Firms that stage promotions in malls and showrooms want a remote control indoor blimp that carries a banner or a small load over visitors' heads. One person fills it with helium on site, flies it slowly between displays, and packs it away afterwards. It must climb, sink and turn on the spot, because aisles leave no room for a run-up. It flies in still air at about 20 °C and must come level with any load up to its rating.

The operators already own four-channel 2.4 GHz transmitters and chargers for 3.7 V packs. Between flights the craft stays inflated, and it is moved through double doors.

The maker is a small inflatables workshop. The yearly number pays for no injection moulds, and the workshop's forming pads take no soft sheet thinner than 0.25 mm.

| Target or limit | Value |
|---|---|
| Yearly volume | 200 |
| Length | 2 m class |
| Width and height, inflated | 1.2 m at most |
| Empty mass, without gas or ballast | 700 g at most |
| Payload | 200 g; lower rating 100 g |
| Banner on each flank | 500 mm long or more |
| Top speed | 8 km/h or more |
| Flight time | 45 min at 6 km/h |
| Supply | 3.7 V nominal, 40 W at most |
| One filling | keeps it flying for 7 days |
| Landing | 0.5 m/s, taken as 14 N upward on the undercarriage |
| Packed, without gas | carton of 450 × 450 × 350 mm |

## Design

**How much gas 900 g asks for**

At the limits the craft weighs 700 g and carries 200 g. Helium lifts about 1.04 kg/m³ at 20 °C, so 900 g needs 0.87 m³. A hull 2 m long and 0.8 m thick would hold about 0.63 m³ and lift 660 g, less than the 700 g allowed for the empty craft. I make it 927 mm thick. It then holds 0.85 m³ and lifts 883 g. At the limits it flies 17 g heavy before any trim shot, which the propellers must carry. Fins to a radius of 493 mm keep it inside the doors.

**A skin meant to hold gas for a week**

The skin has 4.7 m², so its weight decides the craft. I specify nylon cloth on polyurethane film at 90 g/m², which comes to 424 g. The pads need 0.25 mm of thickness, so it has to be a lofty cloth. Common cloth of that thickness weighs 125 g/m² and adds 165 g.

Six gores, with one centred under the upper fin, would put a seam under each side fin. Eight put all four fins and the four cord anchors in the middle of a gore. The gores meet edge to edge on a 10 mm seal tape inside, under a 6 mm cover tape. The two tapes have 0.8 mm² of section, where a 10 mm lap of cloth has 2.5 mm². At 5 mbar the hoop load is 500 Pa × 0.463 m = 0.23 N/mm, or 4.6 MPa in the 0.05 mm seal tape. The cord loops and the gondola's flaps are sewn to patches and tapes of their own first, so no stitch pierces the skin.

**Climbing and turning at a standstill**

Elevators and rudders do nothing without speed. A separate lift motor would give about 37 g of thrust. Tilting both main propellers gives about 75 g and adds no third motor in the gondola.

For turning, I could run the main propellers against each other: 2 × 0.37 N × 0.098 m = 0.07 N m. A reversible propeller in the lower fin, 0.66 m behind the centre of mass, gives about 0.3 N × 0.66 m = 0.2 N m. I take the tail propeller.

**Tilting through 180 degrees**

The propellers must point down, ahead and up. A pushrod on a servo covers only about 120 degrees. A 1:1 pair of bought gears, module 0.8 with 20 teeth, passes on the servo's full 180.

Each motor's axis crosses the tilt axis, so thrust makes no tilting moment. The propellers' weight ahead of the tube makes 2 × 0.005 N × 14 mm = 0.14 mN m, and that of their guard rings 2 × 0.015 N × 11 mm = 0.33 mN m. The servo is rated at 50 mN m, and the rest is for the bending leads and friction.

The cross tube is 5 × 0.4 mm aluminium, sawn and drilled, and turns in flanged acetal bushes. Their 5.08 mm bores close by up to 0.05 mm when pressed in, which leaves 0.03 to 0.08 mm of play. The 65 mm propellers turn opposite ways, so their torques cancel.

Over visitors' heads the pilot can't always keep clear of people, so the blade tips can't run bare. Each main propeller turns in a nylon guard ring with 1.5 mm to spare. The ring stands on four thin spokes behind the blades and is printed in one piece with the motor holder. The two rings add 3 g. They clear the side plates by 4.5 mm, the skin by about 33 mm and the floor by about 27 mm at any tilt.

**A propeller inside a foam fin**

The fins are 5 mm rigid foam board, cut on steel-rule dies, with PET battens on both faces and cords to the hull. Three have six windows each to save weight. The fourth has two windows and an opening for the 75 mm tail propeller, which leaves 10.5 mm at the closest edge. A printed nylon arm reaches from the rim to the centre.

The foam is the soft link. I estimate that full thrust moves the hub 2 to 3.5 mm.

**A gondola that slides for trim**

The bare craft weighs 651 g at x = -2, and the lift acts at x = 67. It is therefore tail-heavy by 651 g × 69 mm = 45 g m. A gondola on fixed patches would leave all of the trimming to ballast. Mine hangs by hook tape between two cloth flaps and can go 20 mm aft or 130 mm forward. Pockets at nose and tail take steel shot.

With 200 g on the tray, 37 g of shot beside it and the gondola 20 mm aft, the craft is level. Empty, it is level with 80 g in the nose, 50 g in the tail and 107 g on the tray.

**Landing on two thin plates**

Two frame plates of 1 mm plywood carry the tube and servo. A printed saddle joins them above and a printed battery tray below. The tray's two booms run out to 1.5 mm plywood side plates, whose lower edges are the skids.

A landing puts 7 N on each plate. Near the end of a skid this becomes about 13 N on one boom: 13 N × 35 mm / 36 mm³ = 13 MPa, which printed nylon, good for about 45 MPa, bears. I estimate that a skid buckles at about 20 N.

At 200 a year, laser-cut plywood and nylon powder printing need no moulds. Screws cut their own threads in 8 mm bosses.

**Three motors on one cell**

The motors are coreless, 8.5 × 20 mm, and carry their propellers directly. Each gives 1.8 mN m at 2.4 A. The controller limits each to 0.08 V / 0.03 ohm = 2.7 A, so a jam stays within the 3 A plugs. With the 5 V converter the cell gives 9.4 A at most, or 39.5 W when full.

The cell holds 3.7 Wh. Cruising at 6 km/h should draw about 3.5 W, which takes 2.6 Wh in 45 minutes.

The tail lead runs along the belly under three peel-off tabs, with a plug at each end. A bight over the saddle lets the gondola slide. The main leads hang in a slack bow to the tube and are taped to it, inboard of the propellers.

**Building, packing and service**

The gores are sealed one by one onto their tapes, then capped at nose and tail, and the valve goes in with the tail cap. Patches, pockets and flaps follow. In the gondola the board goes under the saddle first, then the port plate with its servo, the tray and the starboard plate. The tube slides through the bushes before gear, collar, holders and motors go on. The side plates come up from below, under the tube.

For packing, the fins, the lead tabs and the gondola peel off. The cell is strapped under the open tray, and pulling its plug stops everything.

**What holds and what does not**

- Length: met, 1,994 mm over the valve plug.
- Width and height: met, 986 and 1,078 mm.
- Empty mass: to be tested. It is 651 g in the specified cloth and 816 g in common cloth, which misses. The 90 g/m² cloth must be sourced.
- Payload: to be tested with the mass. At 651 g there are 232 g to spare, so 200 g with its 37 g of trim shot flies 5 g heavy, which the propellers carry. At 816 g the craft carries only 100 g, flying 33 g heavy.
- Level with any load: missed. By calculation it balances empty and with 200 g on the tray, each time with shot. A 200 g banner, centred 241 mm behind the lift, brings the tail-heavy moment to 93 g m. Flown 33 g heavy, the craft can take 65 g of shot, which gives back 53 g m in the nose pocket, and the gondola's slide can't supply the rest. The banner loops must move forward.
- Banner: met, 561 mm between loops.
- Top speed: to be tested. With a drag coefficient of 0.2, drag at 8 km/h is 0.4 N against about 0.7 N of static thrust.
- Flight time: to be tested. Full power on both main motors lasts 1 Ah / 4.8 A = 12 minutes.
- Supply: 3.7 V is met, and 40 W is to be tested. The peak of 39.5 W leaves about 0.5 W for the tolerance of the current limits. That is 1.5% of the motors' 33.6 W, so the trip voltage must come down by their tolerance, still to be worked out.
- One filling: to be tested. The loss through cloth and seams must be worked out first.
- Landing: to be tested. The booms hold by calculation, but the skids' buckling load is an estimate.
- Carton: met. The fins are about 262 × 225 mm and the gondola is 266 mm wide over its guard rings. The skin is 4.7 m² × 0.25 mm = 1.2 litres of cloth, in a carton of 70 litres.
- Volume: met, with no injection moulds for the workshop's own pieces.
- Climbing, sinking and turning on the spot: to be tested. About 75 g of thrust stands against 5 g of excess weight, or 33 g at most.
- Operators' transmitters and chargers: not shown. Four channels and 3.7 V match, but the buyer must be asked for the radio protocol and charging plug.

Before release, the craft's mass and thrust must be tested with the guard rings on.

Three weak spots remain. The guard rings keep the blade tips off people, but the propellers stay open ahead and behind, where long hair can still be drawn in. That hazard stays open until a grille, not in the model yet, covers both sides of each propeller. An empty craft always needs ballast. Impure helium or a warm hall cuts the payload directly, so the purity needed must be settled with the buyer.

design.py (build123d, millimetres) builds the pieces and their assembly, and ends with product, the parts list, where each made piece names the folder of its shop programs. Its other words: bodies: what moves as one, the first standing still; joins: how the copies of a body hold; joints: a tree, each at 0 in the pose drawn; holds_by: the pair that keeps a setting, or hand, or load; couples: gears, screws, belts and cables; cables: drawn only; order: each copy with the way it comes from, and how far; show: about six seconds of the product at work; comes_out: pulls right out; in_place: wound, tied or threaded where it sits; carries: the load of its use; yearly: how many are made in a year; spec: the ratings, loads, sizes and flows of such a product; drives: what moves each axis; tools: tool points with their payload; balances: it walks, flies, swims or balances. Part 1 of 2:

FILE: design.py
"""Indoor radio-controlled helium blimp, 2 m: cloth hull, four foam fins, tail propeller and an open gondola with two tilting propellers."""

import functools
import math

from build123d import *


# ---------------------------------------------------------------- hull
HULL_Z = 585  # height of the hull's axis when the skids touch the floor
NOSE_X = 985
HULL_ARCS = ((200, 30), (680, 79), (1950, 111), (900, 149))  # tangent arcs from the nose: radius, angle of the normal at the arc's end
CLOTH = 0.25  # helium-tight cloth of nylon on PU film, bought by its weight of 90 g/m2; a pad forms none thinner
GORES = 8
GORE_ANGLE = 360 / GORES
SEAM_GAP = 0.2  # the gores meet edge to edge, heat-sealed between two tapes
GORE_END_R = 38  # they end under the patches, this far from the axis
TAPE_WIDTH, TAPE = 6, 0.05  # cover tape, outside
SEAL_WIDTH, SEAL_MELT, SEAL_X = 10, 0.14, (980, -963)  # seal tape, inside: width, room for its hot melt, ends
NOSE_PATCH_X = 977  # rim of the patch over the nose
TAIL_PATCH_X = (-955, -987)
VALVE_FLANGE_X, VALVE_FLANGE = (-978, -989), 1
VALVE_D, VALVE_BORE, VALVE_END_X = 12, 8, -997
PLUG_DEPTH, PLUG_CAP, PLUG_TAB, PLUG_DROOP = 8, 2, (11, 8, 3), 25
NECK_TIE = 40  # its loose end hangs this far
TIE_X, TIE_PATCH_D, PATCH = -600, 56, 0.15
WEBBING, FOLD_R = 0.3, 1
TIE_LOOP = (50, 9, 12, 5)  # length, width, half span and height of the arch
BANNER_LOOP, LEAD_TAB = (24, 7, 5, 3), (22, 12, 4.5, 3)
BANNER_X = (-454, 107)
BANNER_ROLLS = (67.5, 157.5, 202.5, 292.5)
LEAD_STRIP_X, LEAD_STRIP_WIDTH = (170, -425), 22  # hook-faced strip along the belly
LEAD_TAB_X = (-410, -150, 110)  # loop-faced tabs that hold the tail lead on it
POCKET_SIZE, POCKET_R, POCKET_RUN = (104, 84), 40, 36  # ballast pockets under the belly; radius and straight length of the pouch
POCKET_LAP, POCKET_PLAY = 16, 0.6  # a flap laps over the mouth
TAIL_POCKET = (-803, 6)
NOSE_POCKET = (885, 10)  # takes 120 g
KEEL_X, KEEL_ANGLE = (575, 185), 5.5  # two loop-faced flaps under the belly; the gondola is set along them to trim the craft
KEEL_DEPTH, KEEL, KEEL_TAPE_WIDTH, KEEL_TAPE_END = 16, 0.3, 24, 7
KEEL_FEET, KEEL_FOOT, KEEL_CLIP = 10, 11, (3, 2.5)  # seam allowance, clipped into feet; width and height of a clip
HOOK_TAPE = (120, 1.5, 8)

# ---------------------------------------------------------------- fins: u along the chord from the trailing edge, v along the span
FIN = 5
FIN_X, FIN_R, FIN_LEAN = -729, 250, 4
FIN_SPAN, FIN_TIP, FIN_SWEEP, FIN_CORNER_R = 230, 210, 22, 28
FIN_RIM, WINDOW_R = 17, 4
WINDOW_COLUMNS = ((18, 50), (76, 131), (147, 260))
WINDOW_BAR = (123, 139)
WINDOW_SILL = ((0, 38), (76, 63), (147, 96), (260, 131))
BATTEN_U, BATTEN_V, BATTEN_WIDTH, BATTEN = 62, 40, 4, 0.125
TIP_NOTCH = (12, 5)
CORD_HOLE, CORD_HOLE_D, CORD_D = (72, 220), 5, 0.8
CORD_EYE = (7, 3)  # on the batten, outside and bore: keeps the cord from cutting the foam
OPENING, OPENING_D = (142, 151), 112
OPENING_FLAT, OPENING_FLAT_ANGLE = 48, -67
FIN_TAB_X, FIN_TAB = (-690, -509), (42, 8, 6)  # length, leg on the hull, leg on the fin
ARM_ANGLE, ARM_WIDTH, ARM_WEB = -27, (8, 10), 1.5  # width at the motor and at the foot
ARM_FOOT_X, ARM_FOOT, ARM_RIB = 66, (16, 28, 1.5), (9, 13, 2)  # glued on the port face; the rib's heights and width
ARM_LIP, ARM_PLAY = (1.5, 4), 0.1  # lip that sits in the corner of the opening: thickness, depth
RCY_SOCKET, RCY_PLUG, RCY_IN, RCY_PITCH, RCY_AT = (15, 6.8, 3.8), (13.5, 5.3, 2.5), 7.5, 2.5, (80, 14)  # JST RCY in the tail lead, on the port face

# ---------------------------------------------------------------- gondola: x and z from the middle of its frame
GONDOLA_X, GONDOLA_Z = 285, 88
PLATE, PLATE_Y = 1, 21  # black frame plates of aircraft plywood: thickness, inner face
PLATE_X = (-84, 61)  # ends of their top edge, which lies under the saddle
PLATE_OUTLINE = ((PLATE_X[0], 12, 3), (-61, 12, 3), (-61, -1, 2), (-38, -1, 1.5), (-36, 3, 2), (-27, 3, 4), (-27, -11, 4),  # tail and upper prong, notch
                 (-64, -11, 2), (-64, -16, 2), (-53, -17, 2), (-53, -46, 4), (-26, -46, 3), (-20, -38, 3), (13, -38, 3), (19, -46, 3), (37, -46, 4), (PLATE_X[1], -21, 5))
PLATE_HOLE, PLATE_HOLE_D = (43, 5), 13
PLATE_WINDOWS = ((-39, 9, 20, 6, 2.5), (-14, 9.5, 21, 11, 3), (-43, -26, 12, 13, 3))  # centre, length, height, corner radius
DECK_AT, DECK_SLOPE = (-17, 27), 4  # the saddle's underside, which follows the belly; the sizes below are along it
DECK, DECK_X, CHEEK = 0.8, (-64, 71), 9.5  # wall, ends and height of its cheeks
CHEEK_RIB = 5  # depth of a cheek over its rib, which bears the thumb that presses the keel flap on
BEAM_WIDTH, BEAM_RIB = 4, (0.9, 5.5)  # cross beams: width of the flange; thickness and height of the rib
LUG_X, LUG_Z, BOSS_LENGTH = (-61, 68), -4.5, 8
BOOM_X, BOOM_Z = (-37, 30), -39
BOOM, BOOM_PLAY = (5, 9, 0.8), 0.4  # the tray's two I-section booms: width, height between the frame plates, wall; play in these
TRAY_SCREW_X, TRAY_LUG = (-30.5, 23.5), 3.2
SIDE, SIDE_Y = 1.5, 57  # red side plates of aircraft plywood: thickness, inner face
SIDE_OUTLINE = ((-125, -59, 0.5), (-102, -88, 14), (103, -83, 18), (113, 14, 10), (76, 13, 3), (72, -33, 13), (40, -31, 2), (38, -26, 2), (-47, -30, 3), (-49, -54, 4))
SIDE_FIELD = ((-106, -76, 1), (-99, -84.5, 9), (100, -79.5, 15), (109, 10.5, 7), (79, 10, 1), (71, -68, 1))
SIDE_RAIL = ((60, -67.5), (87, -66.5), (95, 12))
SIDE_RUNGS = (((-15, -90), (-15, -68)), ((53, -88), (53, -66)), ((70, -51), (108, -50)), ((72, -21), (110, -20)))
SIDE_BAR, SIDE_RAIL_R = 2.4, 11
SIDE_SLOT = (2, -43, 45, 10, 2)  # centre, length, width, slant
DOUBLER, DOUBLER_AT = (72, 9, PLATE), (32, -64)
TRAY, TRAY_RAIL, TRAY_LIP, BATTERY_PLAY = 3.2, 3.5, 3, 1.2  # battery tray: height and width of its two rails, end stops
BATTERY, STRAP = (52, 34, 6), (10, 0.8)  # 603450 pouch cell with its protection circuit

# ---------------------------------------------------------------- drives
TILT_AT = (-16, -23)
TUBE_D, TUBE_WALL, TUBE_BORE, TUBE_HOLE_D = 5, 0.4, 5.08, 2.05
MOTOR_Y, PROP_REST = 98, 30
BUSH_SEAT, BUSH_PRESS, BUSH_LENGTH, BUSH_FLANGE = 7, 0.05, 3, (11, 1)  # flanged plain bush 5 x 7 x 4, sold oversize for a seat of 7, which is reamed and kept free of paint
END_PLAY = 0.4  # at each bush
HUB_D, HUB_LENGTH = 10, 6
MODULE, TEETH, BACKLASH, PRESSURE_ANGLE = 0.8, 20, 0.15, 20
TUBE_GEAR_WIDTH, SERVO_GEAR_WIDTH = 4, 3
GEAR_DISTANCE, GEAR_LINE = MODULE * TEETH, 54  # the servo lies this far from the tube, ahead and above at this angle
SERVO_BODY, SERVO_AXIS_IN = (22.8, 12.2, 22.7), 5.9  # 9 g micro servo
SERVO_TABS, SERVO_TAB_Z, SERVO_HOLES = (32.2, 2.5), 18.4, 28
SERVO_TOWER, SERVO_JOURNAL = (11.8, 8.3), (6, 8.6)
SPLINE_D, SPLINE_ROOT, SPLINE_TEETH, SPLINE_PLAY = 4.8, 4.3, 20, 0.06  # micro servo spline, 20 teeth
MOTOR_D, MOTOR_LENGTH, SHAFT_D, SHAFT_OUT = 8.5, 20, 1, 5.5  # 8520 coreless motor
CLAMP_WALL, CLAMP_SLIT, CLAMP_EAR, CLAMP_SCREW_OUT, CLAMP_LIP = 1.2, 1, (5, 2, 5.5), 7.5, 0.8
LIP_BORE = 5.5
HOLDER_RING, SOCKET_D, SOCKET_Y, HOLDER_PIN_Y = 14.5, 7.6, (-17, -7), -12
SOCKET_BORE, SOCKET_SPARE, HOLDER_BOSS = 5.2, 0.6, (-4.4, 8)  # the boss runs from the screw's head to past its tip
LEAD_TIE_Y, LEAD_TIE = 53, (6, 0.2)
EYE_X, EYE_D, EYE_BORE, EYE_SLIT = -7, 5, 2.6, 1.3
TAIL_RING, TAIL_MOTOR_Z = 9, 2.6
PROP_HUB, PROP_GAP, PROP_PRESS = (4, 5), 1.2, 0.015
MAIN_PROP_D, TAIL_PROP_D, PROP_PITCH = 65, 75, 32
GUARD_GAP, GUARD_WALL, GUARD_X = 1.5, 1, (9.3, 14.8)  # ring round a main propeller: room at the blade tips, wall, edges ahead of the tube
GUARD_SPOKES = (4, 1, 3)  # count, thickness, depth along the motor
BLADE = ((0.04, 2.6, 1.1), (0.25, 6.5, 0.8), (0.55, 9, 0.6), (0.85, 7.5, 0.5), (1, 3.5, 0.4))  # share of the radius, chord, thickness

# ---------------------------------------------------------------- controller
BOARD, BOARD_X, BOARD_Z, BOARD_CORNER_R = (58, 38, 1), 35, -5, 3  # on the saddle
BOARD_HOLES = (51, 31)
XH_PITCH, XH_HOLE, XH_BODY, XH_MATED = 2.5, 1, (2.4, 5.75, 7), 9.8  # JST XH
XT_PITCH, XT_HOLE, XT_BODY, XT_MATED = 5, 1.8, (10.2, 5.2, 10), 18  # Amass XT30
MOTOR_SOCKETS = ((23.5, -8.6, 90), (23.5, 8.6, 90), (23.5, 0, 90))  # port, starboard, tail: centre of the pins, turn
SIGNAL_SOCKETS = ((-15, -14.5, 0), (-15, 14.5, 0))  # servo, receiver
BATTERY_SOCKET = (-24.5, 0, 90)
RECEIVER, RECEIVER_AT = (18, 11, 4), (40, -15)
WIRE_D = 1.1  # AWG 24 in PTFE
TRIP_VOLTS, SHUNT_OHMS = 0.08, 0.03  # a comparator chops each motor's current at the one over the other
MOTOR_AMPS, MOTOR_TORQUE = 2.4, 0.0018  # the 8520 motor's rated point, A and N m

# ---------------------------------------------------------------- screws
M2, M2_CLEAR, PILOT, LEAD_IN = 2, 2.2, 1.6, 0.3
WASHER, NUT, NUT_COLLAR, BOSS_D = (5, 0.3), (4, 1.6), (3.8, 3.2, 0.6), 4.6

LIMIT_AMPS = TRIP_VOLTS / SHUNT_OHMS
CLAMP_D = MOTOR_D + 2 * CLAMP_WALL
TUBE_HALF = MOTOR_Y + SOCKET_Y[1] - SOCKET_SPARE
WIRE_X = -(TUBE_D + WIRE_D) / 2
HUB_Y = PLATE_Y + PLATE + BUSH_FLANGE[1] + END_PLAY
TUBE_HOLES = ((HUB_Y + HUB_LENGTH / 2, 0), (MOTOR_Y + HOLDER_PIN_Y, 90))  # distance from the middle, turn
SERVO_MID = SERVO_BODY[0] / 2 - SERVO_AXIS_IN
SERVO_SCREWS = (SERVO_MID - SERVO_HOLES / 2, SERVO_MID + SERVO_HOLES / 2)
TRAY_Z = -BOOM[1] / 2
SADDLE = Pos(DECK_AT[0], 0, DECK_AT[1]) * Rot(0, -DECK_SLOPE, 0)
LOW = (Align.CENTER, Align.CENTER, Align.MIN)
HIGH = (Align.CENTER, Align.CENTER, Align.MAX)


# ================================================================ the hull's line
def polar(radius, angle):
    return Vector(radius * math.cos(math.radians(angle)), radius * math.sin(math.radians(angle)))


@functools.cache
def hull_arcs():
    """Centre, radius, first and last angle of each arc of the meridian; x along the axis, y outward."""
    arcs, point, first = [], Vector(NOSE_X, 0), 0
    for radius, last in HULL_ARCS:
        centre = point - polar(radius, first)
        arcs.append((centre, radius, first, last))
        point, first = centre + polar(radius, last), last
    return arcs


def normal_at(x, lift=0):
    """Angle from the axis of the normal at station x, on the surface that lies lift outside the skin."""
    for centre, radius, first, last in hull_arcs():
        if x >= centre.X + polar(radius + lift, last).X:
            break
    return math.degrees(math.acos(min((x - centre.X) / (radius + lift), 1)))


def meridian_point(angle, lift=0):
    centre, radius = next(((c, r) for c, r, first, last in hull_arcs() if angle <= last), hull_arcs()[-1][:2])
    return centre + polar(radius + lift, angle)


def spans(front, rear):
    """The arcs between two angles."""
    return [(centre, radius, max(first, front), min(last, rear)) for centre, radius, first, last in hull_arcs() if first < rear and last > front]


def hoop_radius(x):
    """Radius of the skin's curve across the meridian."""
    return meridian_point(normal_at(x)).Y / math.sin(math.radians(normal_at(x)))


def layer(front, rear, inner, outer):
    """Meridian section of a layer on the skin, between two angles of the normal."""
    with BuildSketch() as section:
        with BuildLine():
            for lift in (inner, outer):
                for centre, radius, first, last in spans(front, rear):
                    CenterArc(centre, radius + lift, first, last - first)
            for angle in (front, rear):
                Line(meridian_point(angle, inner), meridian_point(angle, outer))
        make_face()
    return section.sketch


def core(lift, front_x, rear_x):
    """Meridian section of all that lies inside the surface at lift, between two stations."""
    front, rear = normal_at(front_x, lift), normal_at(rear_x, lift)
    with BuildSketch() as section:
        with BuildLine():
            for centre, radius, first, last in spans(front, rear):
                CenterArc(centre, radius + lift, first, last - first)
            Polyline(meridian_point(rear, lift), (rear_x, 0), *([(front_x, 0)] if front else []), meridian_point(front, lift))
        make_face()
    return section.sketch


def on_skin(x, lift=0):
    """Frame on the crown at station x, about the hull's axis: z is the normal, x points forward."""
    angle = normal_at(x)
    point = meridian_point(angle, lift)
    return Pos(point.X, 0, point.Y) * Rot(0, 90 - angle, 0)


def rounded(corners):
    """Outline through corners (x, y, radius)."""
    with BuildSketch() as outline:
        Polygon(*[corner[:2] for corner in corners], align=None)
        for x, y, radius in corners:
            fillet(outline.vertices().sort_by_distance((x, y, 0))[0], radius)
    face = outline.face()
    return face if face.normal_at().Z > 0 else -face


# ================================================================ envelope
def make_hull_panel():
    """One gore, on the crown."""
    half = math.radians(GORE_ANGLE / 2)
    edge = [(z * math.tan(half) - SEAM_GAP / 2 / math.cos(half), z) for z in (GORE_END_R, HULL_Z)]
    with BuildPart() as panel:
        revolve(layer(normal_at(NOSE_X - 1), normal_at(TAIL_PATCH_X[1]), -CLOTH, 0).rotate(Axis.X, 90 - GORE_ANGLE), Axis.X, 2 * GORE_ANGLE)
        with BuildSketch(Plane.YZ):
            Polygon(*edge, *[(-y, z) for y, z in edge[::-1]], align=None)
        extrude(amount=2 * NOSE_X, both=True, mode=Mode.INTERSECT)
    return panel.part


def make_nose_patch():
    """Sealed over the ends of the gores."""
    with BuildPart() as patch:
        revolve(layer(0, normal_at(NOSE_PATCH_X), 0, CLOTH), Axis.X)
    return patch.part


def make_tail_patch():
    """Cone over the ends of the gores, open for the valve."""
    with BuildPart() as patch:
        revolve(layer(*map(normal_at, TAIL_PATCH_X), 0, CLOTH), Axis.X)
    return patch.part


def meridian_tape(front_x, rear_x, width, thickness, lift=0):
    with BuildPart() as tape:
        extrude(Plane.XZ * layer(normal_at(front_x), normal_at(rear_x), lift, lift + thickness), width / 2, both=True)
    return tape.part


def make_seam_tape():
    """Hot-melt tape that covers a seam's cut edges from patch to patch."""
    return meridian_tape(NOSE_PATCH_X, TAIL_PATCH_X[0], TAPE_WIDTH, TAPE)


SEAL_LIFT = -CLOTH - SEAL_MELT - TAPE


def make_seal_tape():
    """Laps the coated faces of two gores and runs on under both patches; it holds the gas, and 0.23 N a mm at 5 mbar."""
    return meridian_tape(*SEAL_X, SEAL_WIDTH, TAPE, SEAL_LIFT)


KEEL_TAPE_X = (KEEL_X[0] + KEEL_TAPE_END, KEEL_X[1] - KEEL_TAPE_END)
KEEL_PITCH = (KEEL_X[0] - KEEL_X[1]) / KEEL_FEET
KEEL_FOOT_PLACES = [on_skin(KEEL_X[1] + (k + 0.5) * KEEL_PITCH, PATCH) for k in range(KEEL_FEET)]
KEEL_FOOT_LINE = [(0, 2 * KEEL_CLIP[1]), (0, KEEL / 2), (KEEL_FOOT, KEEL / 2)]


def make_keel_tape():
    """Carries a keel flap, so that no stitch goes through the gas barrier."""
    return meridian_tape(*KEEL_TAPE_X, KEEL_TAPE_WIDTH, PATCH)


def keel_web():
    return layer(*map(normal_at, KEEL_X), PATCH + KEEL_CLIP[1], KEEL_DEPTH)


def make_keel_flap():
    """Its feet are folded left and right in turn, and stitched flat on the keel tape."""
    foot = folded(KEEL_FOOT_LINE, KEEL_PITCH - KEEL_CLIP[0], KEEL)
    with BuildPart() as flap:
        extrude(Plane.XZ * keel_web(), KEEL / 2, both=True)
        with Locations(*[place * Rot(0, 0, 90 if k % 2 else -90) for k, place in enumerate(KEEL_FOOT_PLACES)]):
            add(foot)
    return flap.part


def make_lead_strip():
    """Sealed along the belly; the lead tabs grip it."""
    return meridian_tape(*LEAD_STRIP_X, LEAD_STRIP_WIDTH, PATCH)


def make_tie_patch():
    radius = hoop_radius(TIE_X)
    with BuildPart() as patch:
        with BuildSketch(Plane.YZ):
            with Locations((0, -radius)):
                Circle(radius + PATCH)
                Circle(radius, mode=Mode.SUBTRACT)
        extrude(amount=TIE_PATCH_D, both=True)
        Cylinder(TIE_PATCH_D / 2, TIE_PATCH_D, mode=Mode.INTERSECT)
    return patch.part


def loop_line(size, radius):
    """Middle line of a webbing loop whose legs lie on a skin of that radius."""
    length, width, span, height = size
    middle = (span + length / 2) / 2
    leg = lambda x: WEBBING / 2 + middle * (middle / 2 - x) / radius
    half = [(length / 2, leg(length / 2)), (span, leg(span)), (span - height, height)]
    return [(-x, z) for x, z in half] + half[::-1]


def tab_line():
    """Middle line of a fin tab: down the fin, then out along the skin."""
    length, foot, leg = FIN_TAB
    y, middle = (FIN + PATCH) / 2, (FIN + foot) / 2
    skin = lambda y: PATCH / 2 + middle * (middle / 2 - y) / hoop_radius(FIN_TAB_X[1])
    return [(y, leg), (y, skin(y)), (y + foot, skin(y + foot))]


def folded(line, width, thickness):
    """A strip folded along a middle line in the XZ plane."""
    with BuildPart() as strip:
        with BuildSketch(Plane.XZ):
            with BuildLine() as middle:
                FilletPolyline(*line, radius=FOLD_R + thickness / 2)
            trace(middle.line, thickness)
        extrude(amount=width / 2, both=True)
    return strip.part


TIE_LOOP_LINE = loop_line(TIE_LOOP, hoop_radius(TIE_X))
BANNER_LOOP_LINE = loop_line(BANNER_LOOP, HULL_ARCS[2][0])
LEAD_TAB_LINE = loop_line(LEAD_TAB, math.inf)


def make_tie_loop():
    return folded(TIE_LOOP_LINE, TIE_LOOP[1], WEBBING)


def make_banner_loop():
    """Takes a banner's tie on a seam."""
    return folded(BANNER_LOOP_LINE, BANNER_LOOP[1], WEBBING)


def make_lead_tab():
    """Is pressed over the tail lead once that is laid, and peels off again."""
    return folded(LEAD_TAB_LINE, LEAD_TAB[1], WEBBING)


def make_fin_tab():
    """Angle that holds a fin's root on the skin."""
    return folded(tab_line(), FIN_TAB[0], PATCH)


def pocket_body(pocket, lift):
    """The skin with the pouch on it, at lift, in the pocket's own frame."""
    (x, rise), length = pocket, POCKET_SIZE[0]
    with BuildPart() as skin:
        revolve(core(lift, x + 0.8 * length, x - 0.8 * length).rotate(Axis.X, 45), Axis.X, 90)
    with BuildPart() as body:
        add(on_skin(x).inverse() * skin.part)
        with BuildSketch(Plane.XY.offset(rise - POCKET_R)):
            SlotCenterToCenter(POCKET_RUN, 2 * (POCKET_R + lift))
            split(bisect_by=Plane.XZ)
        revolve(axis=Axis((0, 0, rise - POCKET_R), (1, 0, 0)))
    return body.part


def pocket_zone(pocket, start, end, margin=0):
    """The room over a pocket from start to end, measured upward: toward the nearer end of the hull."""
    with BuildPart() as room:
        with Locations((math.copysign(1, pocket[0]) * (start + end) / 2, 0, 0)):
            Box(end - start, POCKET_SIZE[1] + 2 * margin, POCKET_R)
    return room.part


def flap_body(pocket, lift):
    """What a flap lies on, at lift: the pocket's cloth as far as its mouth, and then the skin."""
    with BuildPart() as body:
        add(pocket_body(pocket, CLOTH + lift))
        add(pocket_zone(pocket, -POCKET_SIZE[0], POCKET_RUN / 2 + POCKET_PLAY + lift, POCKET_R), mode=Mode.INTERSECT)
        add(pocket_body(pocket, lift))
    return body.part


def ballast_pocket(pocket):
    with BuildPart() as cloth:
        add(pocket_body(pocket, CLOTH))
        add(pocket_body(pocket, 0), mode=Mode.SUBTRACT)
        add(pocket_zone(pocket, -POCKET_SIZE[0] / 2, POCKET_RUN / 2), mode=Mode.INTERSECT)
    return cloth.part


def pocket_flap(pocket):
    """Sealed on the skin above the mouth; its free edge shuts the pocket."""
    with BuildPart() as cloth:
        add(flap_body(pocket, CLOTH))
        add(pocket_zone(pocket, POCKET_RUN / 2 - POCKET_LAP, POCKET_SIZE[0] / 2), mode=Mode.INTERSECT)
        add(flap_body(pocket, 0), mode=Mode.SUBTRACT)
    return cloth.part


def make_tail_pocket():
    return ballast_pocket(TAIL_POCKET)


def make_nose_pocket():
    return ballast_pocket(NOSE_POCKET)


def make_tail_pocket_flap():
    return pocket_flap(TAIL_POCKET)


def make_nose_pocket_flap():
    return pocket_flap(NOSE_POCKET)


def make_valve():
    """Soft filling valve; its flange is sealed inside the tail patch."""
    with BuildPart() as valve:
        revolve(layer(*map(normal_at, VALVE_FLANGE_X), -VALVE_FLANGE, 0), Axis.X)
        with BuildSketch(Plane.YZ.offset(VALVE_END_X)):
            Circle(VALVE_D / 2 + VALVE_FLANGE)
            Circle(VALVE_BORE / 2, mode=Mode.SUBTRACT)
        extrude(amount=VALVE_FLANGE_X[1] + VALVE_FLANGE - VALVE_END_X)
    return valve.part


def make_valve_plug():
    length, width, thickness = PLUG_TAB
    with BuildPart() as plug:
        Cylinder(VALVE_BORE / 2 + 0.1, PLUG_DEPTH, align=HIGH)
        chamfer(plug.edges().sort_by(Axis.Z)[0], 1)
        Cylinder(VALVE_D / 2 + VALVE_FLANGE, PLUG_CAP, align=LOW)
        with Locations(Pos(0, 0, PLUG_CAP / 2) * Rot(0, -PLUG_DROOP, 0)):
            Box(thickness, width, length, align=LOW)
    return plug.part


def make_hook_tape():
    """Stuck on the saddle; its hooks grip the keel flap anywhere along its length."""
    with BuildPart() as tape:
        Box(*HOOK_TAPE)
    return tape.part


# ================================================================ fins
FIN_FRAME = Pos(FIN_X, 0, FIN_R) * Rot(0, -FIN_LEAN, 0) * Rot(90, 0, 0)


def swept(inset):
    """The fin's trailing edge, tip and leading edge, the last two moved inward by inset."""
    slope, depth = math.tan(math.radians(FIN_SWEEP)), FIN_RIM
    tip = FIN_TIP + inset * (slope - math.hypot(1, slope))
    with BuildSketch() as shape:
        Polygon((0, -depth), (tip + (FIN_SPAN - inset + depth) * slope, -depth), (tip, FIN_SPAN - inset), (0, FIN_SPAN - inset), align=None)
        fillet(shape.vertices().sort_by_distance((tip, FIN_SPAN, 0))[0], FIN_CORNER_R - inset / 2)
    return shape.sketch


def fin_outline(columns):
    """A fin with that many columns of windows; its root follows the hull."""
    with BuildSketch() as windows:
        for rear, front in WINDOW_COLUMNS[:columns]:
            with Locations((rear, 0)):
                Rectangle(front - rear, FIN_SPAN, align=Align.MIN)
        add(swept(FIN_RIM), mode=Mode.INTERSECT)
        Polygon((0, 0), (WINDOW_SILL[-1][0], 0), *WINDOW_SILL[::-1], align=None, mode=Mode.SUBTRACT)
        with Locations((0, WINDOW_BAR[0])):
            Rectangle(2 * FIN_TIP, WINDOW_BAR[1] - WINDOW_BAR[0], align=Align.MIN, mode=Mode.SUBTRACT)
        fillet([corner for corner in windows.vertices() if corner.X < WINDOW_COLUMNS[2][0] + 1 or corner.Y < WINDOW_BAR[1] + 1 and corner.Y > WINDOW_BAR[0]], WINDOW_R)
    with BuildSketch() as outline:
        add(swept(0))
        add(Rot(0, 0, -FIN_LEAN) * Pos(-FIN_X, -FIN_R) * core(0, FIN_X + 2 * FIN_TIP, FIN_X - FIN_TIP), mode=Mode.SUBTRACT)
        add(windows.sketch, mode=Mode.SUBTRACT)
        half, depth = TIP_NOTCH[0] / 2, TIP_NOTCH[1]
        Polygon((BATTEN_U, FIN_SPAN - depth), (BATTEN_U + half, FIN_SPAN), (BATTEN_U - half, FIN_SPAN), align=None, mode=Mode.SUBTRACT)
        with Locations(CORD_HOLE):
            Circle(CORD_HOLE_D / 2, mode=Mode.SUBTRACT)
    return outline.sketch


def make_window_fin():
    with BuildPart() as fin:
        extrude(fin_outline(3), FIN / 2, both=True)
    return fin.part


def opening(inset=0):
    """The tail propeller's opening, about its centre."""
    with BuildSketch() as shape:
        Circle(OPENING_D / 2 - inset)
        with Locations(Rot(0, 0, OPENING_FLAT_ANGLE) * Pos(OPENING_FLAT - inset, 0)):
            Rectangle(OPENING_D, OPENING_D, align=(Align.MIN, Align.CENTER), mode=Mode.SUBTRACT)
    return shape.sketch


def make_motor_fin():
    with BuildPart() as fin:
        extrude(fin_outline(1), FIN / 2, both=True)
        extrude(Pos(*OPENING) * opening(), FIN, both=True, mode=Mode.SUBTRACT)
    return fin.part


def make_fin_batten():
    """Stiffens the fin's rear panel, one on each face."""
    with BuildPart() as batten:
        with BuildSketch():
            with Locations((BATTEN_U, BATTEN_V - BATTEN_WIDTH / 2)):
                Rectangle(BATTEN_WIDTH, FIN_SPAN - BATTEN_V + BATTEN_WIDTH / 2, align=(Align.CENTER, Align.MIN))
            with Locations((0, BATTEN_V)):
                Rectangle(BATTEN_U, BATTEN_WIDTH, align=(Align.MIN, Align.CENTER))
            with Locations((BATTEN_U, CORD_HOLE[1])):
                Rectangle(CORD_HOLE[0] - BATTEN_U, CORD_EYE[0], align=(Align.MIN, Align.CENTER))
            with Locations(CORD_HOLE):
                Circle(CORD_EYE[0] / 2)
                Circle(CORD_EYE[1] / 2, mode=Mode.SUBTRACT)
        extrude(amount=BATTEN / 2, both=True)
    return batten.part


# ================================================================ motor mounts
def motor_clamp(length):
    """Slit ring along z for a motor that goes in shaft first, with its plug on, and stops on the lip below z = 0; the screw lies along x, its head toward +x."""
    width, near, far = CLAMP_EAR
    with BuildPart() as clamp:
        with Locations((0, 0, -CLAMP_LIP)):
            Cylinder(CLAMP_D / 2, length + CLAMP_LIP, align=LOW)
        with Locations((-far - CLAMP_SLIT / 2, MOTOR_D / 4, length)):
            Box(near + far + CLAMP_SLIT, CLAMP_SCREW_OUT + width / 2 - MOTOR_D / 4, width, align=(Align.MIN, Align.MIN, Align.MAX))
        Cylinder(MOTOR_D / 2, length, align=LOW, mode=Mode.SUBTRACT)
        with Locations((0, 0, length)):
            Cone(MOTOR_D / 2, MOTOR_D / 2 + LEAD_IN, LEAD_IN, align=HIGH, mode=Mode.SUBTRACT)
        Cylinder(LIP_BORE / 2, CLAMP_LIP, align=HIGH, mode=Mode.SUBTRACT)
        Box(CLAMP_SLIT, 2 * CLAMP_D, 3 * length, align=(Align.CENTER, Align.MIN, Align.CENTER), mode=Mode.SUBTRACT)
        with Locations(Pos(0, CLAMP_SCREW_OUT, length - width / 2) * Rot(0, 90, 0)):
            Cylinder(M2_CLEAR / 2, CLAMP_D, align=LOW, mode=Mode.SUBTRACT)
            Cylinder(PILOT / 2, CLAMP_D, align=HIGH, mode=Mode.SUBTRACT)
    return clamp.part


def clamp_screw(length):
    return Pos(CLAMP_EAR[1] + CLAMP_SLIT / 2, CLAMP_SCREW_OUT, length - CLAMP_EAR[0] / 2) * Rot(0, 90, 0)


HOLDER_CLAMP = Pos(MOTOR_LENGTH / 2, 0, 0) * Rot(0, -90, 0)
TAIL_CLAMP = Pos(0, 0, TAIL_MOTOR_Z)


def make_motor_holder():
    """Slit socket that one screw pins and draws shut on the cross tube, a clamp for the motor, along x, an open eye into which its lead is laid, and a guard ring round the propeller."""
    mouth, floor = SOCKET_Y
    with BuildPart() as holder:
        with BuildSketch(Plane.XZ.offset(-mouth)):
            Circle(SOCKET_D / 2)
        extrude(amount=mouth)
        with Locations((0, HOLDER_PIN_Y, HOLDER_BOSS[0])):
            Cylinder(BOSS_D / 2, HOLDER_BOSS[1] - HOLDER_BOSS[0], align=LOW)
        with BuildSketch(Plane.XZ.offset(-mouth)):
            with Locations((EYE_X / 2, 0)):
                SlotCenterToCenter(-EYE_X, EYE_D)
            with Locations((EYE_X, 0)):
                Circle(EYE_BORE / 2, mode=Mode.SUBTRACT)
                Rectangle(EYE_SLIT, EYE_D, align=(Align.CENTER, Align.MIN), mode=Mode.SUBTRACT)
        extrude(amount=-2)
        Cylinder(CLAMP_D / 2 - CLAMP_WALL / 2, MOTOR_LENGTH, rotation=(0, 90, 0), mode=Mode.SUBTRACT)
        add(HOLDER_CLAMP * motor_clamp(HOLDER_RING))
        with Locations(Plane.XZ.offset(-mouth)):
            Cylinder(SOCKET_BORE / 2, floor - mouth, align=HIGH, mode=Mode.SUBTRACT)
            Cone(SOCKET_BORE / 2, SOCKET_BORE / 2 + LEAD_IN, LEAD_IN, align=HIGH, mode=Mode.SUBTRACT)
            Box(SOCKET_D, CLAMP_SLIT, floor - mouth, align=(Align.MIN, Align.CENTER, Align.MAX), mode=Mode.SUBTRACT)
        with Locations((0, HOLDER_PIN_Y, 0)):
            Cylinder(M2_CLEAR / 2, -HOLDER_BOSS[0], align=HIGH, mode=Mode.SUBTRACT)
            Cylinder(PILOT / 2, HOLDER_BOSS[1], align=LOW, mode=Mode.SUBTRACT)
        bore, start = MAIN_PROP_D / 2 + GUARD_GAP, CLAMP_D / 2 - CLAMP_WALL / 2
        count, thickness, depth = GUARD_SPOKES
        with BuildSketch(Plane.YZ.offset(MOTOR_LENGTH / 2 + CLAMP_LIP)):
            with Locations(*[Rot(0, 0, (k + 0.5) * 360 / count) * Pos(start, 0) for k in range(count)]):  # clear of the clamp's slit
                Rectangle(bore + GUARD_WALL / 2 - start, thickness, align=(Align.MIN, Align.CENTER))
        extrude(amount=-depth)
        with BuildSketch(Plane.YZ.offset(GUARD_X[0])):
            Circle(bore + GUARD_WALL)
            Circle(bore, mode=Mode.SUBTRACT)
        extrude(amount=GUARD_X[1] - GUARD_X[0])
    return holder.part


def make_tail_arm():
    """Reaches from the rim of the opening to its centre; z = 0 is the fin's port face."""
    heel, toe = ARM_FOOT_X - ARM_FOOT[0] / 2, ARM_FOOT_X + ARM_FOOT[0] / 2 - 1
    (tip, root), (tip_rib, root_rib, rib) = (width / 2 for width in ARM_WIDTH), ARM_RIB
    with BuildPart() as arm:
        with BuildSketch(Plane.XY.offset(TAIL_MOTOR_Z)):
            Polygon((0, -tip), (heel, -root), (heel, root), (0, tip), align=None)
        extrude(amount=ARM_WEB)
        with Locations((heel, 0, 0)):
            Box(ARM_FOOT[0] / 2, 2 * root, TAIL_MOTOR_Z + ARM_WEB, align=(Align.MIN, Align.CENTER, Align.MIN))
        with BuildSketch(Plane.XZ):
            Polygon((0, TAIL_MOTOR_Z), (heel, TAIL_MOTOR_Z), (heel, 0), (toe, 0), (toe, TAIL_MOTOR_Z + ARM_WEB), (heel + 4, root_rib), (heel - 4, root_rib), (0, tip_rib), align=None)
        extrude(amount=rib / 2, both=True)
        with BuildSketch(Plane.XY.offset(TAIL_MOTOR_Z)):
            Polygon((0, -CLAMP_D / 2 + CLAMP_WALL / 2), (CLAMP_D, -rib / 2), (CLAMP_D, rib / 2), (MOTOR_D / 4, tip), (0, 0), align=None)
        extrude(amount=tip_rib - TAIL_MOTOR_Z)
        Cylinder(CLAMP_D / 2 - CLAMP_WALL / 2, 2 * MOTOR_LENGTH, mode=Mode.SUBTRACT)
        add(TAIL_CLAMP * motor_clamp(TAIL_RING))
        with BuildSketch() as foot:
            with Locations((ARM_FOOT_X + ARM_FOOT[0] / 2, 0)):
                RectangleRounded(2 * ARM_FOOT[0], ARM_FOOT[1], 3, align=(Align.MAX, Align.CENTER))
            add(opening(ARM_PLAY + ARM_LIP[0]), rotation=-ARM_ANGLE, mode=Mode.SUBTRACT)
        extrude(amount=ARM_FOOT[2])
        with BuildSketch():
            add(foot.sketch)
            add(opening(ARM_PLAY), rotation=-ARM_ANGLE, mode=Mode.INTERSECT)
        extrude(amount=-ARM_LIP[1])
        chamfer(arm.edges().group_by(Axis.Z)[0], LEAD_IN)
    return arm.part


# ================================================================ gondola frame
def on_deck(x, z):
    """A point of the saddle, in the gondola's x and z."""
    point = (SADDLE * Pos(x, 0, z)).position
    return point.X, point.Z


def cheek_y(x, z):
    """Outer face of the saddle's cheek: it leans as the keel flap does."""
    lean = math.radians(KEEL_ANGLE)
    return (HULL_Z - GONDOLA_Z - on_deck(x, z)[1]) * math.tan(lean) - (KEEL / 2 + HOOK_TAPE[1]) / math.cos(lean)


def make_saddle():
    """Two ribbed cheeks for the keel flaps on three ribbed beams, with lugs for the frame plates and posts for the controller."""
    posts = [BOARD_X + end * BOARD_HOLES[0] / 2 for end in (-1, 1)]
    top, under = BEAM_RIB[1], BEAM_RIB[1] - DECK
    section = ((0, 0), (CHEEK, 0), (CHEEK, DECK), (top, DECK), (top, CHEEK_RIB), (under, CHEEK_RIB), (under, DECK), (0, DECK))
    with BuildPart() as cheek:
        for x in DECK_X:
            with BuildSketch(Plane.YZ.offset(x)):
                Polygon(*[(cheek_y(x, z) - inset, z) for z, inset in section], align=None)
        loft(ruled=True)
    with BuildPart() as saddle:
        for x in (LUG_X[0], posts[0], LUG_X[1]):
            with Locations((x, 0, 0)):
                Box(BEAM_WIDTH, 2 * cheek_y(x, DECK) - DECK, DECK, align=LOW)
            rib = [(cheek_y(x, z) - DECK / 2, z) for z in (DECK, BEAM_RIB[1])]
            with BuildSketch(Plane.YZ.offset(x)):
                Polygon(*rib, *[(-y, z) for y, z in rib[::-1]], align=None)
            extrude(amount=BEAM_RIB[0] / 2, both=True)
        add(cheek.part)
        mirror(cheek.part, Plane.XZ)
        with Locations(*[(posts[1], side * BOARD_HOLES[1] / 2, 0) for side in (1, -1)]):
            Box(LUG_X[1] - posts[1], BOSS_D - DECK, 2 * DECK, align=(Align.MIN, Align.CENTER, Align.MIN))
        with Locations(*[(x, side * (PLATE_Y - BOSS_LENGTH / 2), LUG_Z) for x in LUG_X for side in (1, -1)]):
            Cylinder(BOSS_D / 2, BOSS_LENGTH, rotation=(90, 0, 0))
            Box(BEAM_WIDTH / 2, BOSS_LENGTH, -LUG_Z, align=LOW)
            Cylinder(PILOT / 2, BOSS_LENGTH, rotation=(90, 0, 0), mode=Mode.SUBTRACT)
        with Locations((BOARD_X, 0, BOARD_Z)):
            with GridLocations(*BOARD_HOLES, 2, 2):
                Cylinder(BOSS_D / 2, BOSS_LENGTH, align=LOW)
                Cylinder(PILOT / 2, 2 * BOSS_LENGTH, align=LOW, mode=Mode.SUBTRACT)
    return saddle.part


SERVO_AT = tuple(Vector(TILT_AT) + polar(GEAR_DISTANCE, GEAR_LINE))[:2]
PLATE_SCREWS = [*[on_deck(x, LUG_Z) for x in LUG_X], *[(x, BOOM_Z) for x in TRAY_SCREW_X]]
SERVO_PLATE_SCREWS = [(SERVO_AT[0] + x, SERVO_AT[1]) for x in SERVO_SCREWS]


def make_frame_plate():
    """Side of the half-open body, with a seat for the tube's bush and a slot for each boom."""
    top = [(x, DECK_AT[1] + (x - DECK_AT[0]) * math.tan(math.radians(DECK_SLOPE)), 2) for x in PLATE_X]
    with BuildPart() as plate:
        with BuildSketch():
            add(rounded([top[0], *PLATE_OUTLINE, top[1]]))
            with Locations(*PLATE_SCREWS):
                Circle(M2_CLEAR / 2, mode=Mode.SUBTRACT)
            with Locations(TILT_AT):
                Circle(BUSH_SEAT / 2, mode=Mode.SUBTRACT)
            with Locations(PLATE_HOLE):
                Circle(PLATE_HOLE_D / 2, mode=Mode.SUBTRACT)
            for x, y, *size in PLATE_WINDOWS:
                with Locations((x, y)):
                    RectangleRounded(*size, mode=Mode.SUBTRACT)
            with Locations(*[(x, BOOM_Z) for x in BOOM_X]):
                RectangleRounded(BOOM[0] + 2 * BOOM_PLAY, BOOM[1] + 2 * BOOM_PLAY, BOOM_PLAY, mode=Mode.SUBTRACT)
        extrude(amount=PLATE)
    return plate.part


def make_servo_plate():
    """The port side: a frame plate that also carries the servo."""
    with BuildPart() as plate:
        add(make_frame_plate())
        with BuildSketch():
            with Locations((SERVO_AT[0] + SERVO_MID, SERVO_AT[1])):
                RectangleRounded(SERVO_BODY[0] + 0.4, SERVO_BODY[1] + 0.8, 1.2)
            with Locations(*SERVO_PLATE_SCREWS):
                Circle(M2_CLEAR / 2)
        extrude(amount=PLATE, mode=Mode.SUBTRACT)
    return plate.part


def make_side_plate():
    """Red guard with a lattice skid that turns up at the front."""
    with BuildSketch() as lattice:
        add(rounded(SIDE_FIELD))
        with BuildLine() as rail:
            FilletPolyline(*SIDE_RAIL, radius=SIDE_RAIL_R)
        trace(rail.line, SIDE_BAR, mode=Mode.SUBTRACT)
        for rung in SIDE_RUNGS:
            SlotArc(Edge.make_line(*rung), SIDE_BAR, mode=Mode.SUBTRACT)
    with BuildPart() as plate:
        with BuildSketch():
            add(rounded(SIDE_OUTLINE))
            add(lattice.sketch, mode=Mode.SUBTRACT)
            with Locations(SIDE_SLOT[:2]):
                SlotOverall(*SIDE_SLOT[2:], mode=Mode.SUBTRACT)
            with Locations(*[(x, BOOM_Z) for x in BOOM_X]):
                Circle(M2_CLEAR / 2, mode=Mode.SUBTRACT)
        extrude(amount=SIDE)
    return plate.part


def make_skid_doubler():
    with BuildPart() as doubler:
        with BuildSketch():
            RectangleRounded(*DOUBLER[:2], 2)
        extrude(amount=DOUBLER[2])
    return doubler.part


def make_battery_tray():
    """Two booms that pass through the frame plates and carry the side plates, and two rails under which the battery is strapped; a payload is tied to the booms."""
    (width, height, wall), span, screws = BOOM, BOOM_X[1] - BOOM_X[0], TRAY_SCREW_X[1] - TRAY_SCREW_X[0]
    edge = [(SIDE_Y - BOSS_LENGTH + wall, width / 2), (PLATE_Y, height / 2)]
    edge += [(-y, z) for y, z in edge[::-1]]
    with BuildPart() as boom:
        with BuildSketch(Plane.YZ) as profile:
            Polygon(*edge, *[(-y, -z) for y, z in edge], align=None)
        extrude(amount=width / 2, both=True)
        with BuildSketch(Plane.YZ.offset(wall / 2), Plane.YZ.offset(-width / 2)):
            add(profile.sketch_local)
            offset(amount=-wall, kind=Kind.INTERSECTION)
        extrude(amount=(width - wall) / 2, mode=Mode.SUBTRACT)
    with BuildPart() as tray:
        with GridLocations(span, 0, 2, 1):
            add(boom.part)
        with GridLocations(span, 2 * SIDE_Y - BOSS_LENGTH - wall, 2, 2):
            Cylinder(BOSS_D / 2, BOSS_LENGTH + wall, rotation=(90, 0, 0))
        with Locations((0, 0, TRAY_Z)):
            with GridLocations(0, BATTERY[1] - TRAY_RAIL, 1, 2):
                Box(span, TRAY_RAIL, TRAY, align=LOW)
            with GridLocations(BATTERY[0] + wall + BATTERY_PLAY, BATTERY[1] - TRAY_RAIL, 2, 2):
                Box(wall, TRAY_RAIL, TRAY_LIP, align=HIGH)
        with GridLocations((span + screws) / 2, 2 * PLATE_Y - BOSS_LENGTH, 2, 2):
            Box((span - screws) / 2, BOSS_LENGTH, TRAY_LUG)
        with GridLocations(screws, 2 * PLATE_Y - BOSS_LENGTH, 2, 2):
            Cylinder(BOSS_D / 2, BOSS_LENGTH, rotation=(90, 0, 0))
        for length, y in ((span, SIDE_Y), (screws, PLATE_Y)):
            with GridLocations(length, 2 * y - BOSS_LENGTH, 2, 2):
                Cylinder(PILOT / 2, BOSS_LENGTH, rotation=(90, 0, 0), mode=Mode.SUBTRACT)
    return tray.part


# ================================================================ thrust tilt
def make_cross_tube():
    with BuildPart() as tube:
        Cylinder(TUBE_D / 2, 2 * TUBE_HALF)
        Cylinder(TUBE_D / 2 - TUBE_WALL, 2 * TUBE_HALF, mode=Mode.SUBTRACT)
        with Locations(*[Pos(0, 0, side * z) * Rot(0, 0, turn) * Rot(0, 90, 0) for z, turn in TUBE_HOLES for side in (1, -1)]):
            Cylinder(TUBE_HOLE_D / 2, 2 * TUBE_D, mode=Mode.SUBTRACT)
    return tube.part


def lead_in(diameter, z, way):
    """Chamfer at the mouth of a bore; way is 1 where the mouth looks up."""
    return Solid.make_cone(diameter / 2 + LEAD_IN, diameter / 2, LEAD_IN, Plane((0, 0, z), z_dir=(0, 0, -way)))


def make_bush():
    with BuildPart() as bush:
        Cylinder((BUSH_SEAT + BUSH_PRESS) / 2, BUSH_LENGTH, align=HIGH)
        chamfer(bush.edges().sort_by(Axis.Z)[0], LEAD_IN)
        Cylinder(BUSH_FLANGE[0] / 2, BUSH_FLANGE[1], align=LOW)
        Hole(TUBE_BORE / 2)
        add(lead_in(TUBE_BORE, -BUSH_LENGTH, -1), mode=Mode.SUBTRACT)
        add(lead_in(TUBE_BORE, BUSH_FLANGE[1], 1), mode=Mode.SUBTRACT)
    return bush.part


def gear_outline():
    """Involute spur gear, a tooth on +x."""
    pitch, pressure = MODULE * TEETH / 2, math.radians(PRESSURE_ANGLE)
    base, tip, root = pitch * math.cos(pressure), pitch + MODULE, pitch - 1.25 * MODULE
    involute = lambda angle: math.tan(angle) - angle
    half = lambda r: math.degrees((math.pi * MODULE - 2 * BACKLASH) / 4 / pitch + involute(pressure) - involute(math.acos(min(base / r, 1))))
    step = 360 / TEETH
    with BuildSketch() as gear:
        with BuildLine():
            for at in (k * step for k in range(TEETH)):
                for side in (-1, 1):
                    Line(polar(root, at + side * half(base)), polar(base, at + side * half(base)))
                    ThreePointArc(*[polar(r, at + side * half(r)) for r in (base, pitch, tip)])
                ThreePointArc(polar(tip, at - half(tip)), polar(tip, at), polar(tip, at + half(tip)))
                ThreePointArc(polar(root, at + half(base)), polar(root, at + step / 2), polar(root, at + step - half(base)))
        make_face()
    return gear.sketch


def spline_points(play=0):
    return [tuple(polar(((SPLINE_ROOT if k % 2 else SPLINE_D) + play) / 2, k * 180 / SPLINE_TEETH))[:2] for k in range(2 * SPLINE_TEETH)]


def hub(geared):
    """Sits on the cross tube, held by an M2 screw that goes through both."""
    top = HUB_LENGTH + geared * TUBE_GEAR_WIDTH
    with BuildPart() as part:
        Cylinder(HUB_D / 2, HUB_LENGTH, align=LOW)
        chamfer(part.edges().sort_by(Axis.Z)[0], LEAD_IN)
        if geared:
            extrude(Plane.XY.offset(HUB_LENGTH) * gear_outline(), TUBE_GEAR_WIDTH)
        Hole(TUBE_BORE / 2)
        add(lead_in(TUBE_BORE, 0, -1), mode=Mode.SUBTRACT)
        add(lead_in(TUBE_BORE, top, 1), mode=Mode.SUBTRACT)
        with Locations((0, 0, HUB_LENGTH / 2)):
            Cylinder(M2 / 2, 2 * HUB_D, rotation=(90, 0, 0), mode=Mode.SUBTRACT)
    return part.part


def make_tube_gear():
    return hub(True)


def make_collar():
    return hub(False)


def make_servo_gear():
    with BuildPart() as gear:
        extrude(gear_outline(), SERVO_GEAR_WIDTH)
        with BuildSketch():
            Polygon(*spline_points(SPLINE_PLAY), align=None)
        extrude(amount=SERVO_GEAR_WIDTH, mode=Mode.SUBTRACT)
    return gear.part


def pin_row(socket, count, pitch):
    x, y, turn = socket
    return [tuple(Vector(x, y) + polar((k - (count - 1) / 2) * pitch, turn))[:2] for k in range(count)]


def make_controller_board():
    with BuildPart() as board:
        with BuildSketch():
            RectangleRounded(*BOARD[:2], BOARD_CORNER_R)
            with GridLocations(*BOARD_HOLES, 2, 2):
                Circle(M2_CLEAR / 2, mode=Mode.SUBTRACT)
            for count, sockets in ((2, MOTOR_SOCKETS), (3, SIGNAL_SOCKETS)):
                with Locations(*[pin for socket in sockets for pin in pin_row(socket, count, XH_PITCH)]):
                    Circle(XH_HOLE / 2, mode=Mode.SUBTRACT)
            with Locations(*pin_row(BATTERY_SOCKET, 2, XT_PITCH)):
                Circle(XT_HOLE / 2, mode=Mode.SUBTRACT)
        extrude(amount=BOARD[2])
    return board.part


# ================================================================ bought parts
def make_servo_case():
    """The output stands on the z axis; z = 0 is the top of the tabs."""
    with BuildPart() as case:
        with BuildSketch(Plane.XY.offset(-SERVO_TAB_Z)):
            with Locations((SERVO_MID, 0)):
                RectangleRounded(*SERVO_BODY[:2], 1)
        extrude(amount=SERVO_BODY[2])
        with Locations((SERVO_MID, 0, 0)):
            Box(SERVO_TABS[0], SERVO_BODY[1], SERVO_TABS[1], align=HIGH)
        Cylinder(SERVO_TOWER[0] / 2, SERVO_TOWER[1], align=LOW)
        with Locations((SERVO_TOWER[0] / 2, 0, 0)):
            Cylinder(SERVO_TOWER[0] / 4, SERVO_TOWER[1], align=LOW)
        with Locations((0, 0, SERVO_TOWER[1])):
            Hole(SERVO_JOURNAL[0] / 2 + 0.03, 4)
        with Locations(*[(x, 0, 0) for x in SERVO_SCREWS]):
            Hole(M2_CLEAR / 2)
    return case.part


def make_servo_output():
    """z = 0 is the shoulder under the spline."""
    with BuildPart() as output:
        Cylinder(SERVO_JOURNAL[0] / 2, 4.2, align=HIGH)
        with BuildSketch():
            Polygon(*spline_points(), align=None)
        extrude(amount=SERVO_GEAR_WIDTH - 0.2)
        with Locations((0, 0, SERVO_GEAR_WIDTH)):
            Hole(M2 / 2, 6.5)
    return output.part


def make_motor():
    """z = 0 is the front face."""
    with BuildPart() as motor:
        Cylinder(MOTOR_D / 2, MOTOR_LENGTH, align=HIGH)
        chamfer(motor.edges().filter_by(GeomType.CIRCLE), LEAD_IN)
        Hole(SHAFT_D / 2 + 0.02, MOTOR_LENGTH / 2)
    return motor.part


def make_motor_shaft():
    with BuildPart() as shaft:
        with Locations((0, 0, SHAFT_OUT)):
            Cylinder(SHAFT_D / 2, SHAFT_OUT + MOTOR_LENGTH / 2 - 0.1, align=HIGH)
    return shaft.part

def propeller(diameter):
    """Two twisted blades along x on a hub that is pressed on the shaft; z = 0 is the hub's rear face."""
    with BuildPart() as blade:
        for share, chord, thickness in BLADE:
            radius = share * diameter / 2
            twist = min(math.degrees(math.atan2(PROP_PITCH, 2 * math.pi * radius)), 32)
            with BuildSketch(Plane.YZ.offset(radius)):
                with Locations((0, PROP_HUB[1] / 2)):
                    Ellipse(chord / 2, thickness / 2, rotation=-twist)
        loft()
    with BuildPart() as prop:
        Cylinder(PROP_HUB[0] / 2, PROP_HUB[1], rotation=(0, 0, 90), align=LOW)
        fillet(prop.edges().sort_by(Axis.Z)[-1], 0.8)
        add(blade.part)
        add(blade.part.rotate(Axis.Z, 180))
        Cylinder((SHAFT_D - PROP_PRESS) / 2, SHAFT_OUT - PROP_GAP, align=LOW, mode=Mode.SUBTRACT)
    return prop.part


def make_port_propeller():
    with BuildPart() as prop:
        add(mirror(propeller(MAIN_PROP_D), Plane.XZ, mode=Mode.PRIVATE))
    return prop.part


def make_starboard_propeller():
    return propeller(MAIN_PROP_D)


def make_tail_propeller():
    return propeller(TAIL_PROP_D)


def make_battery():
    with BuildPart() as battery:
        Box(*BATTERY, align=HIGH)
        fillet(battery.edges().filter_by(Axis.X), 1.5)
    return battery.part


def make_battery_strap():
    """Goes round the battery and the tray's rails; z = 0 is the battery's top."""
    width, thickness = STRAP
    with BuildPart() as strap:
        with BuildSketch(Plane.YZ):
            with Locations((0, (TRAY - BATTERY[2]) / 2)):
                RectangleRounded(BATTERY[1] + 2 * thickness, BATTERY[2] + TRAY + 2 * thickness, thickness)
                Rectangle(BATTERY[1], BATTERY[2] + TRAY, mode=Mode.SUBTRACT)
        extrude(amount=width / 2, both=True)
    return strap.part


def make_receiver():
    with BuildPart() as receiver:
        Box(*RECEIVER, align=LOW)
        fillet(receiver.edges().filter_by(Axis.Z), 1)
    return receiver.part


def xh_socket(count):
    """JST XH header on z = 0, its pins along x; the slot in one wall keys the plug."""
    length, width, height = XH_BODY[0] + count * XH_PITCH, *XH_BODY[1:]
    with BuildPart() as socket:
        with Locations((0, -0.5, 0)):
            Box(length, width, height, align=LOW)
        with Locations((0, -0.5, 2)):
            Box(length - 1.6, width - 1.6, height, align=LOW, mode=Mode.SUBTRACT)
        with Locations((0, 2, 3)):
            Box(1.5, 2, height, align=LOW, mode=Mode.SUBTRACT)
        with GridLocations(XH_PITCH, 0, count, 1):
            Box(0.64, 0.64, 3.4, align=HIGH)
    return socket.part


def xh_plug(count):
    length, width, height = XH_BODY[0] + count * XH_PITCH, *XH_BODY[1:]
    with BuildPart() as plug:
        with Locations((0, -0.5, 2)):
            Box(length - 1.7, width - 1.7, XH_MATED - 2, align=LOW)
        with Locations((0, 1.5, 3.5)):
            Box(1.3, 1.4, XH_MATED - 3.5, align=LOW)
        with Locations((0, -0.5, XH_MATED)):
            Box(length, width - 1.7, 1, align=HIGH)
    return plug.part


def make_motor_socket():
    return xh_socket(2)


def make_motor_plug():
    return xh_plug(2)


def make_signal_socket():
    return xh_socket(3)


def make_signal_plug():
    return xh_plug(3)


def rcy_outline(play):
    """The section of an RCY plug, across x; two cut corners key it."""
    with BuildSketch(Plane.YZ) as outline:
        with Locations((0, RCY_SOCKET[2] / 2)):
            Rectangle(RCY_PLUG[1] + play, RCY_PLUG[2] + play)
        chamfer(outline.vertices().group_by(Axis.Y)[-1], 0.6)
    return outline.sketch


def make_fin_socket():
    """Lies on z = 0 with its mouth toward +x."""
    with BuildPart() as socket:
        Box(*RCY_SOCKET, align=(Align.MIN, Align.CENTER, Align.MIN))
        extrude(Pos(RCY_SOCKET[0] - RCY_IN, 0, 0) * rcy_outline(0.1), RCY_IN, mode=Mode.SUBTRACT)
    return socket.part


def make_fin_plug():
    with BuildPart() as plug:
        extrude(Pos(RCY_SOCKET[0] - RCY_IN, 0, 0) * rcy_outline(0), RCY_PLUG[0])
    return plug.part


def xt_outline(inset):
    """The XT30's section: round at one end and square at the other, which keys it."""
    length, width = XT_BODY[0] - 2 * inset, XT_BODY[1] - 2 * inset
    with BuildSketch() as outline:
        Rectangle(length, width)
        fillet(outline.vertices().group_by(Axis.X)[0], width / 2 - 0.2)
    return outline.sketch


def make_battery_socket():
    with BuildPart() as socket:
        extrude(xt_outline(0), XT_BODY[2])
        extrude(Plane.XY.offset(XT_BODY[2] / 2) * xt_outline(0.6), XT_BODY[2], mode=Mode.SUBTRACT)
        with GridLocations(XT_PITCH, 0, 2, 1):
            Cylinder(XT_HOLE / 2 - 0.1, 3, align=HIGH)
    return socket.part


def make_battery_plug():
    with BuildPart() as plug:
        extrude(Plane.XY.offset(XT_BODY[2] / 2) * xt_outline(0.65), XT_BODY[2] / 2)
        extrude(Plane.XY.offset(XT_BODY[2]) * xt_outline(0), XT_MATED - XT_BODY[2])
    return plug.part


def pan_screw(length, head_d, head_h, point):
    """Cross-recessed pan head on z = 0; point: length and diameter of the tip."""
    with BuildPart() as screw:
        Cylinder(head_d / 2, head_h, align=LOW)
        fillet(screw.edges().sort_by(Axis.Z)[-1], 0.8)
        with Locations((0, 0, head_h)):
            Box(2, 0.5, 0.9, align=HIGH, mode=Mode.SUBTRACT)
            Box(0.5, 2, 0.9, align=HIGH, mode=Mode.SUBTRACT)
        Cylinder(M2 / 2, length - point[0], align=HIGH)
        with Locations((0, 0, -length)):
            Cone(point[1] / 2, M2 / 2, point[0], align=LOW)
    return screw.part


def make_tapping_screw():
    return pan_screw(8, 3.8, 1.66, (1.6, 0.4))


def make_holder_screw():
    return pan_screw(12, 3.8, 1.66, (1.6, 0.4))


def make_machine_screw():
    return pan_screw(6, 4, 1.6, (0.24, 1.5))


def make_cross_screw():
    with BuildPart() as screw:
        Cylinder(M2 / 2, HUB_D, align=HIGH)
        chamfer(screw.edges().sort_by(Axis.Z)[0], 0.24)
        with BuildSketch():
            RegularPolygon(0.45, 6, major_radius=False)
        extrude(amount=-1.5, mode=Mode.SUBTRACT)
    return screw.part


def make_washer():
    with BuildPart() as washer:
        Cylinder(WASHER[0] / 2, WASHER[1], align=LOW)
        Hole(M2_CLEAR / 2)
    return washer.part


def make_lock_nut():
    with BuildPart() as nut:
        with BuildSketch():
            RegularPolygon(NUT[0] / 2, 6, major_radius=False)
        extrude(amount=NUT[1])
        with Locations((0, 0, NUT[1])):
            Cone(NUT_COLLAR[0] / 2, NUT_COLLAR[1] / 2, NUT_COLLAR[2], align=LOW)
        Hole(M2 / 2)
    return nut.part


def make_lead_tie():
    """Tape round the cross tube and a motor's lead, so that all slack stays inboard of the propeller."""
    width, thickness = LEAD_TIE
    with BuildPart() as tie:
        for lift, mode in ((thickness, Mode.ADD), (0, Mode.SUBTRACT)):
            with BuildSketch():
                Circle(TUBE_D / 2 + lift)
                with Locations((WIRE_X / 2, 0)):
                    SlotCenterToCenter(-WIRE_X, 2 * (WIRE_D + lift))
            extrude(amount=width / 2, both=True, mode=mode)
    return tie.part


# ================================================================ places
def rolled(angle):
    """About the hull's axis: 0 is the crown, 90 starboard, 180 the belly."""
    return Pos(0, 0, HULL_Z) * Rot(angle, 0, 0)


def beside(x, y, z):
    """In the gondola, with z pointing outward on the side of y."""
    return GONDOLA * Pos(x, y, z) * Rot(-90 if y > 0 else 90, 0, 0)


def upright(y):
    """A flat piece of the gondola with its lower face on y and the rest toward -y."""
    return GONDOLA * Pos(0, y, 0) * Rot(90, 0, 0)


def on_board(socket):
    return CONTROLLER * Pos(socket[0], socket[1], BOARD[2]) * Rot(0, 0, socket[2])


SIDES = (1, -1)  # port, starboard
GONDOLA = Pos(GONDOLA_X, 0, GONDOLA_Z)
TILT = GONDOLA * Pos(TILT_AT[0], 0, TILT_AT[1])
PANEL_ROLLS = [GORE_ANGLE * k for k in range(GORES)]
SEAM_ROLLS = [GORE_ANGLE * (k + 0.5) for k in range(GORES)]
FIN_ROLLS = (0, 90, 270, 180)
TIE_ROLLS = (45, 135, 225, 315)
KEEL_ROLLS = [180 + side * KEEL_ANGLE for side in SIDES]
FINS = [rolled(roll) * FIN_FRAME for roll in FIN_ROLLS]
TIES = [rolled(roll) * on_skin(TIE_X) for roll in TIE_ROLLS]
POCKETS = [rolled(180) * on_skin(x) for x, rise in (TAIL_POCKET, NOSE_POCKET)]
BANNER_LOOPS = [rolled(roll) * on_skin(x, TAPE) for roll in BANNER_ROLLS for x in BANNER_X]
LEAD_TABS = [rolled(180) * on_skin(x, PATCH) * Rot(0, 0, 90) for x in LEAD_TAB_X]
FIN_TABS = [rolled(roll) * on_skin(x) * Rot(0, 0, 90 * side) for roll in FIN_ROLLS for x in FIN_TAB_X for side in SIDES]
HOOK_TAPES = [rolled(roll) * on_skin(GONDOLA_X + on_deck(sum(DECK_X) / 2, CHEEK / 2)[0], KEEL_DEPTH / 2 + 1) * Pos(0, side * (KEEL + HOOK_TAPE[1]) / 2, 0) for roll, side in zip(KEEL_ROLLS, SIDES)]
VALVE_PLUG = Pos(VALVE_END_X, 0, HULL_Z) * Rot(0, -90, 0)
TAIL_ARM = FINS[3] * Pos(*OPENING, FIN / 2) * Rot(0, 0, ARM_ANGLE)
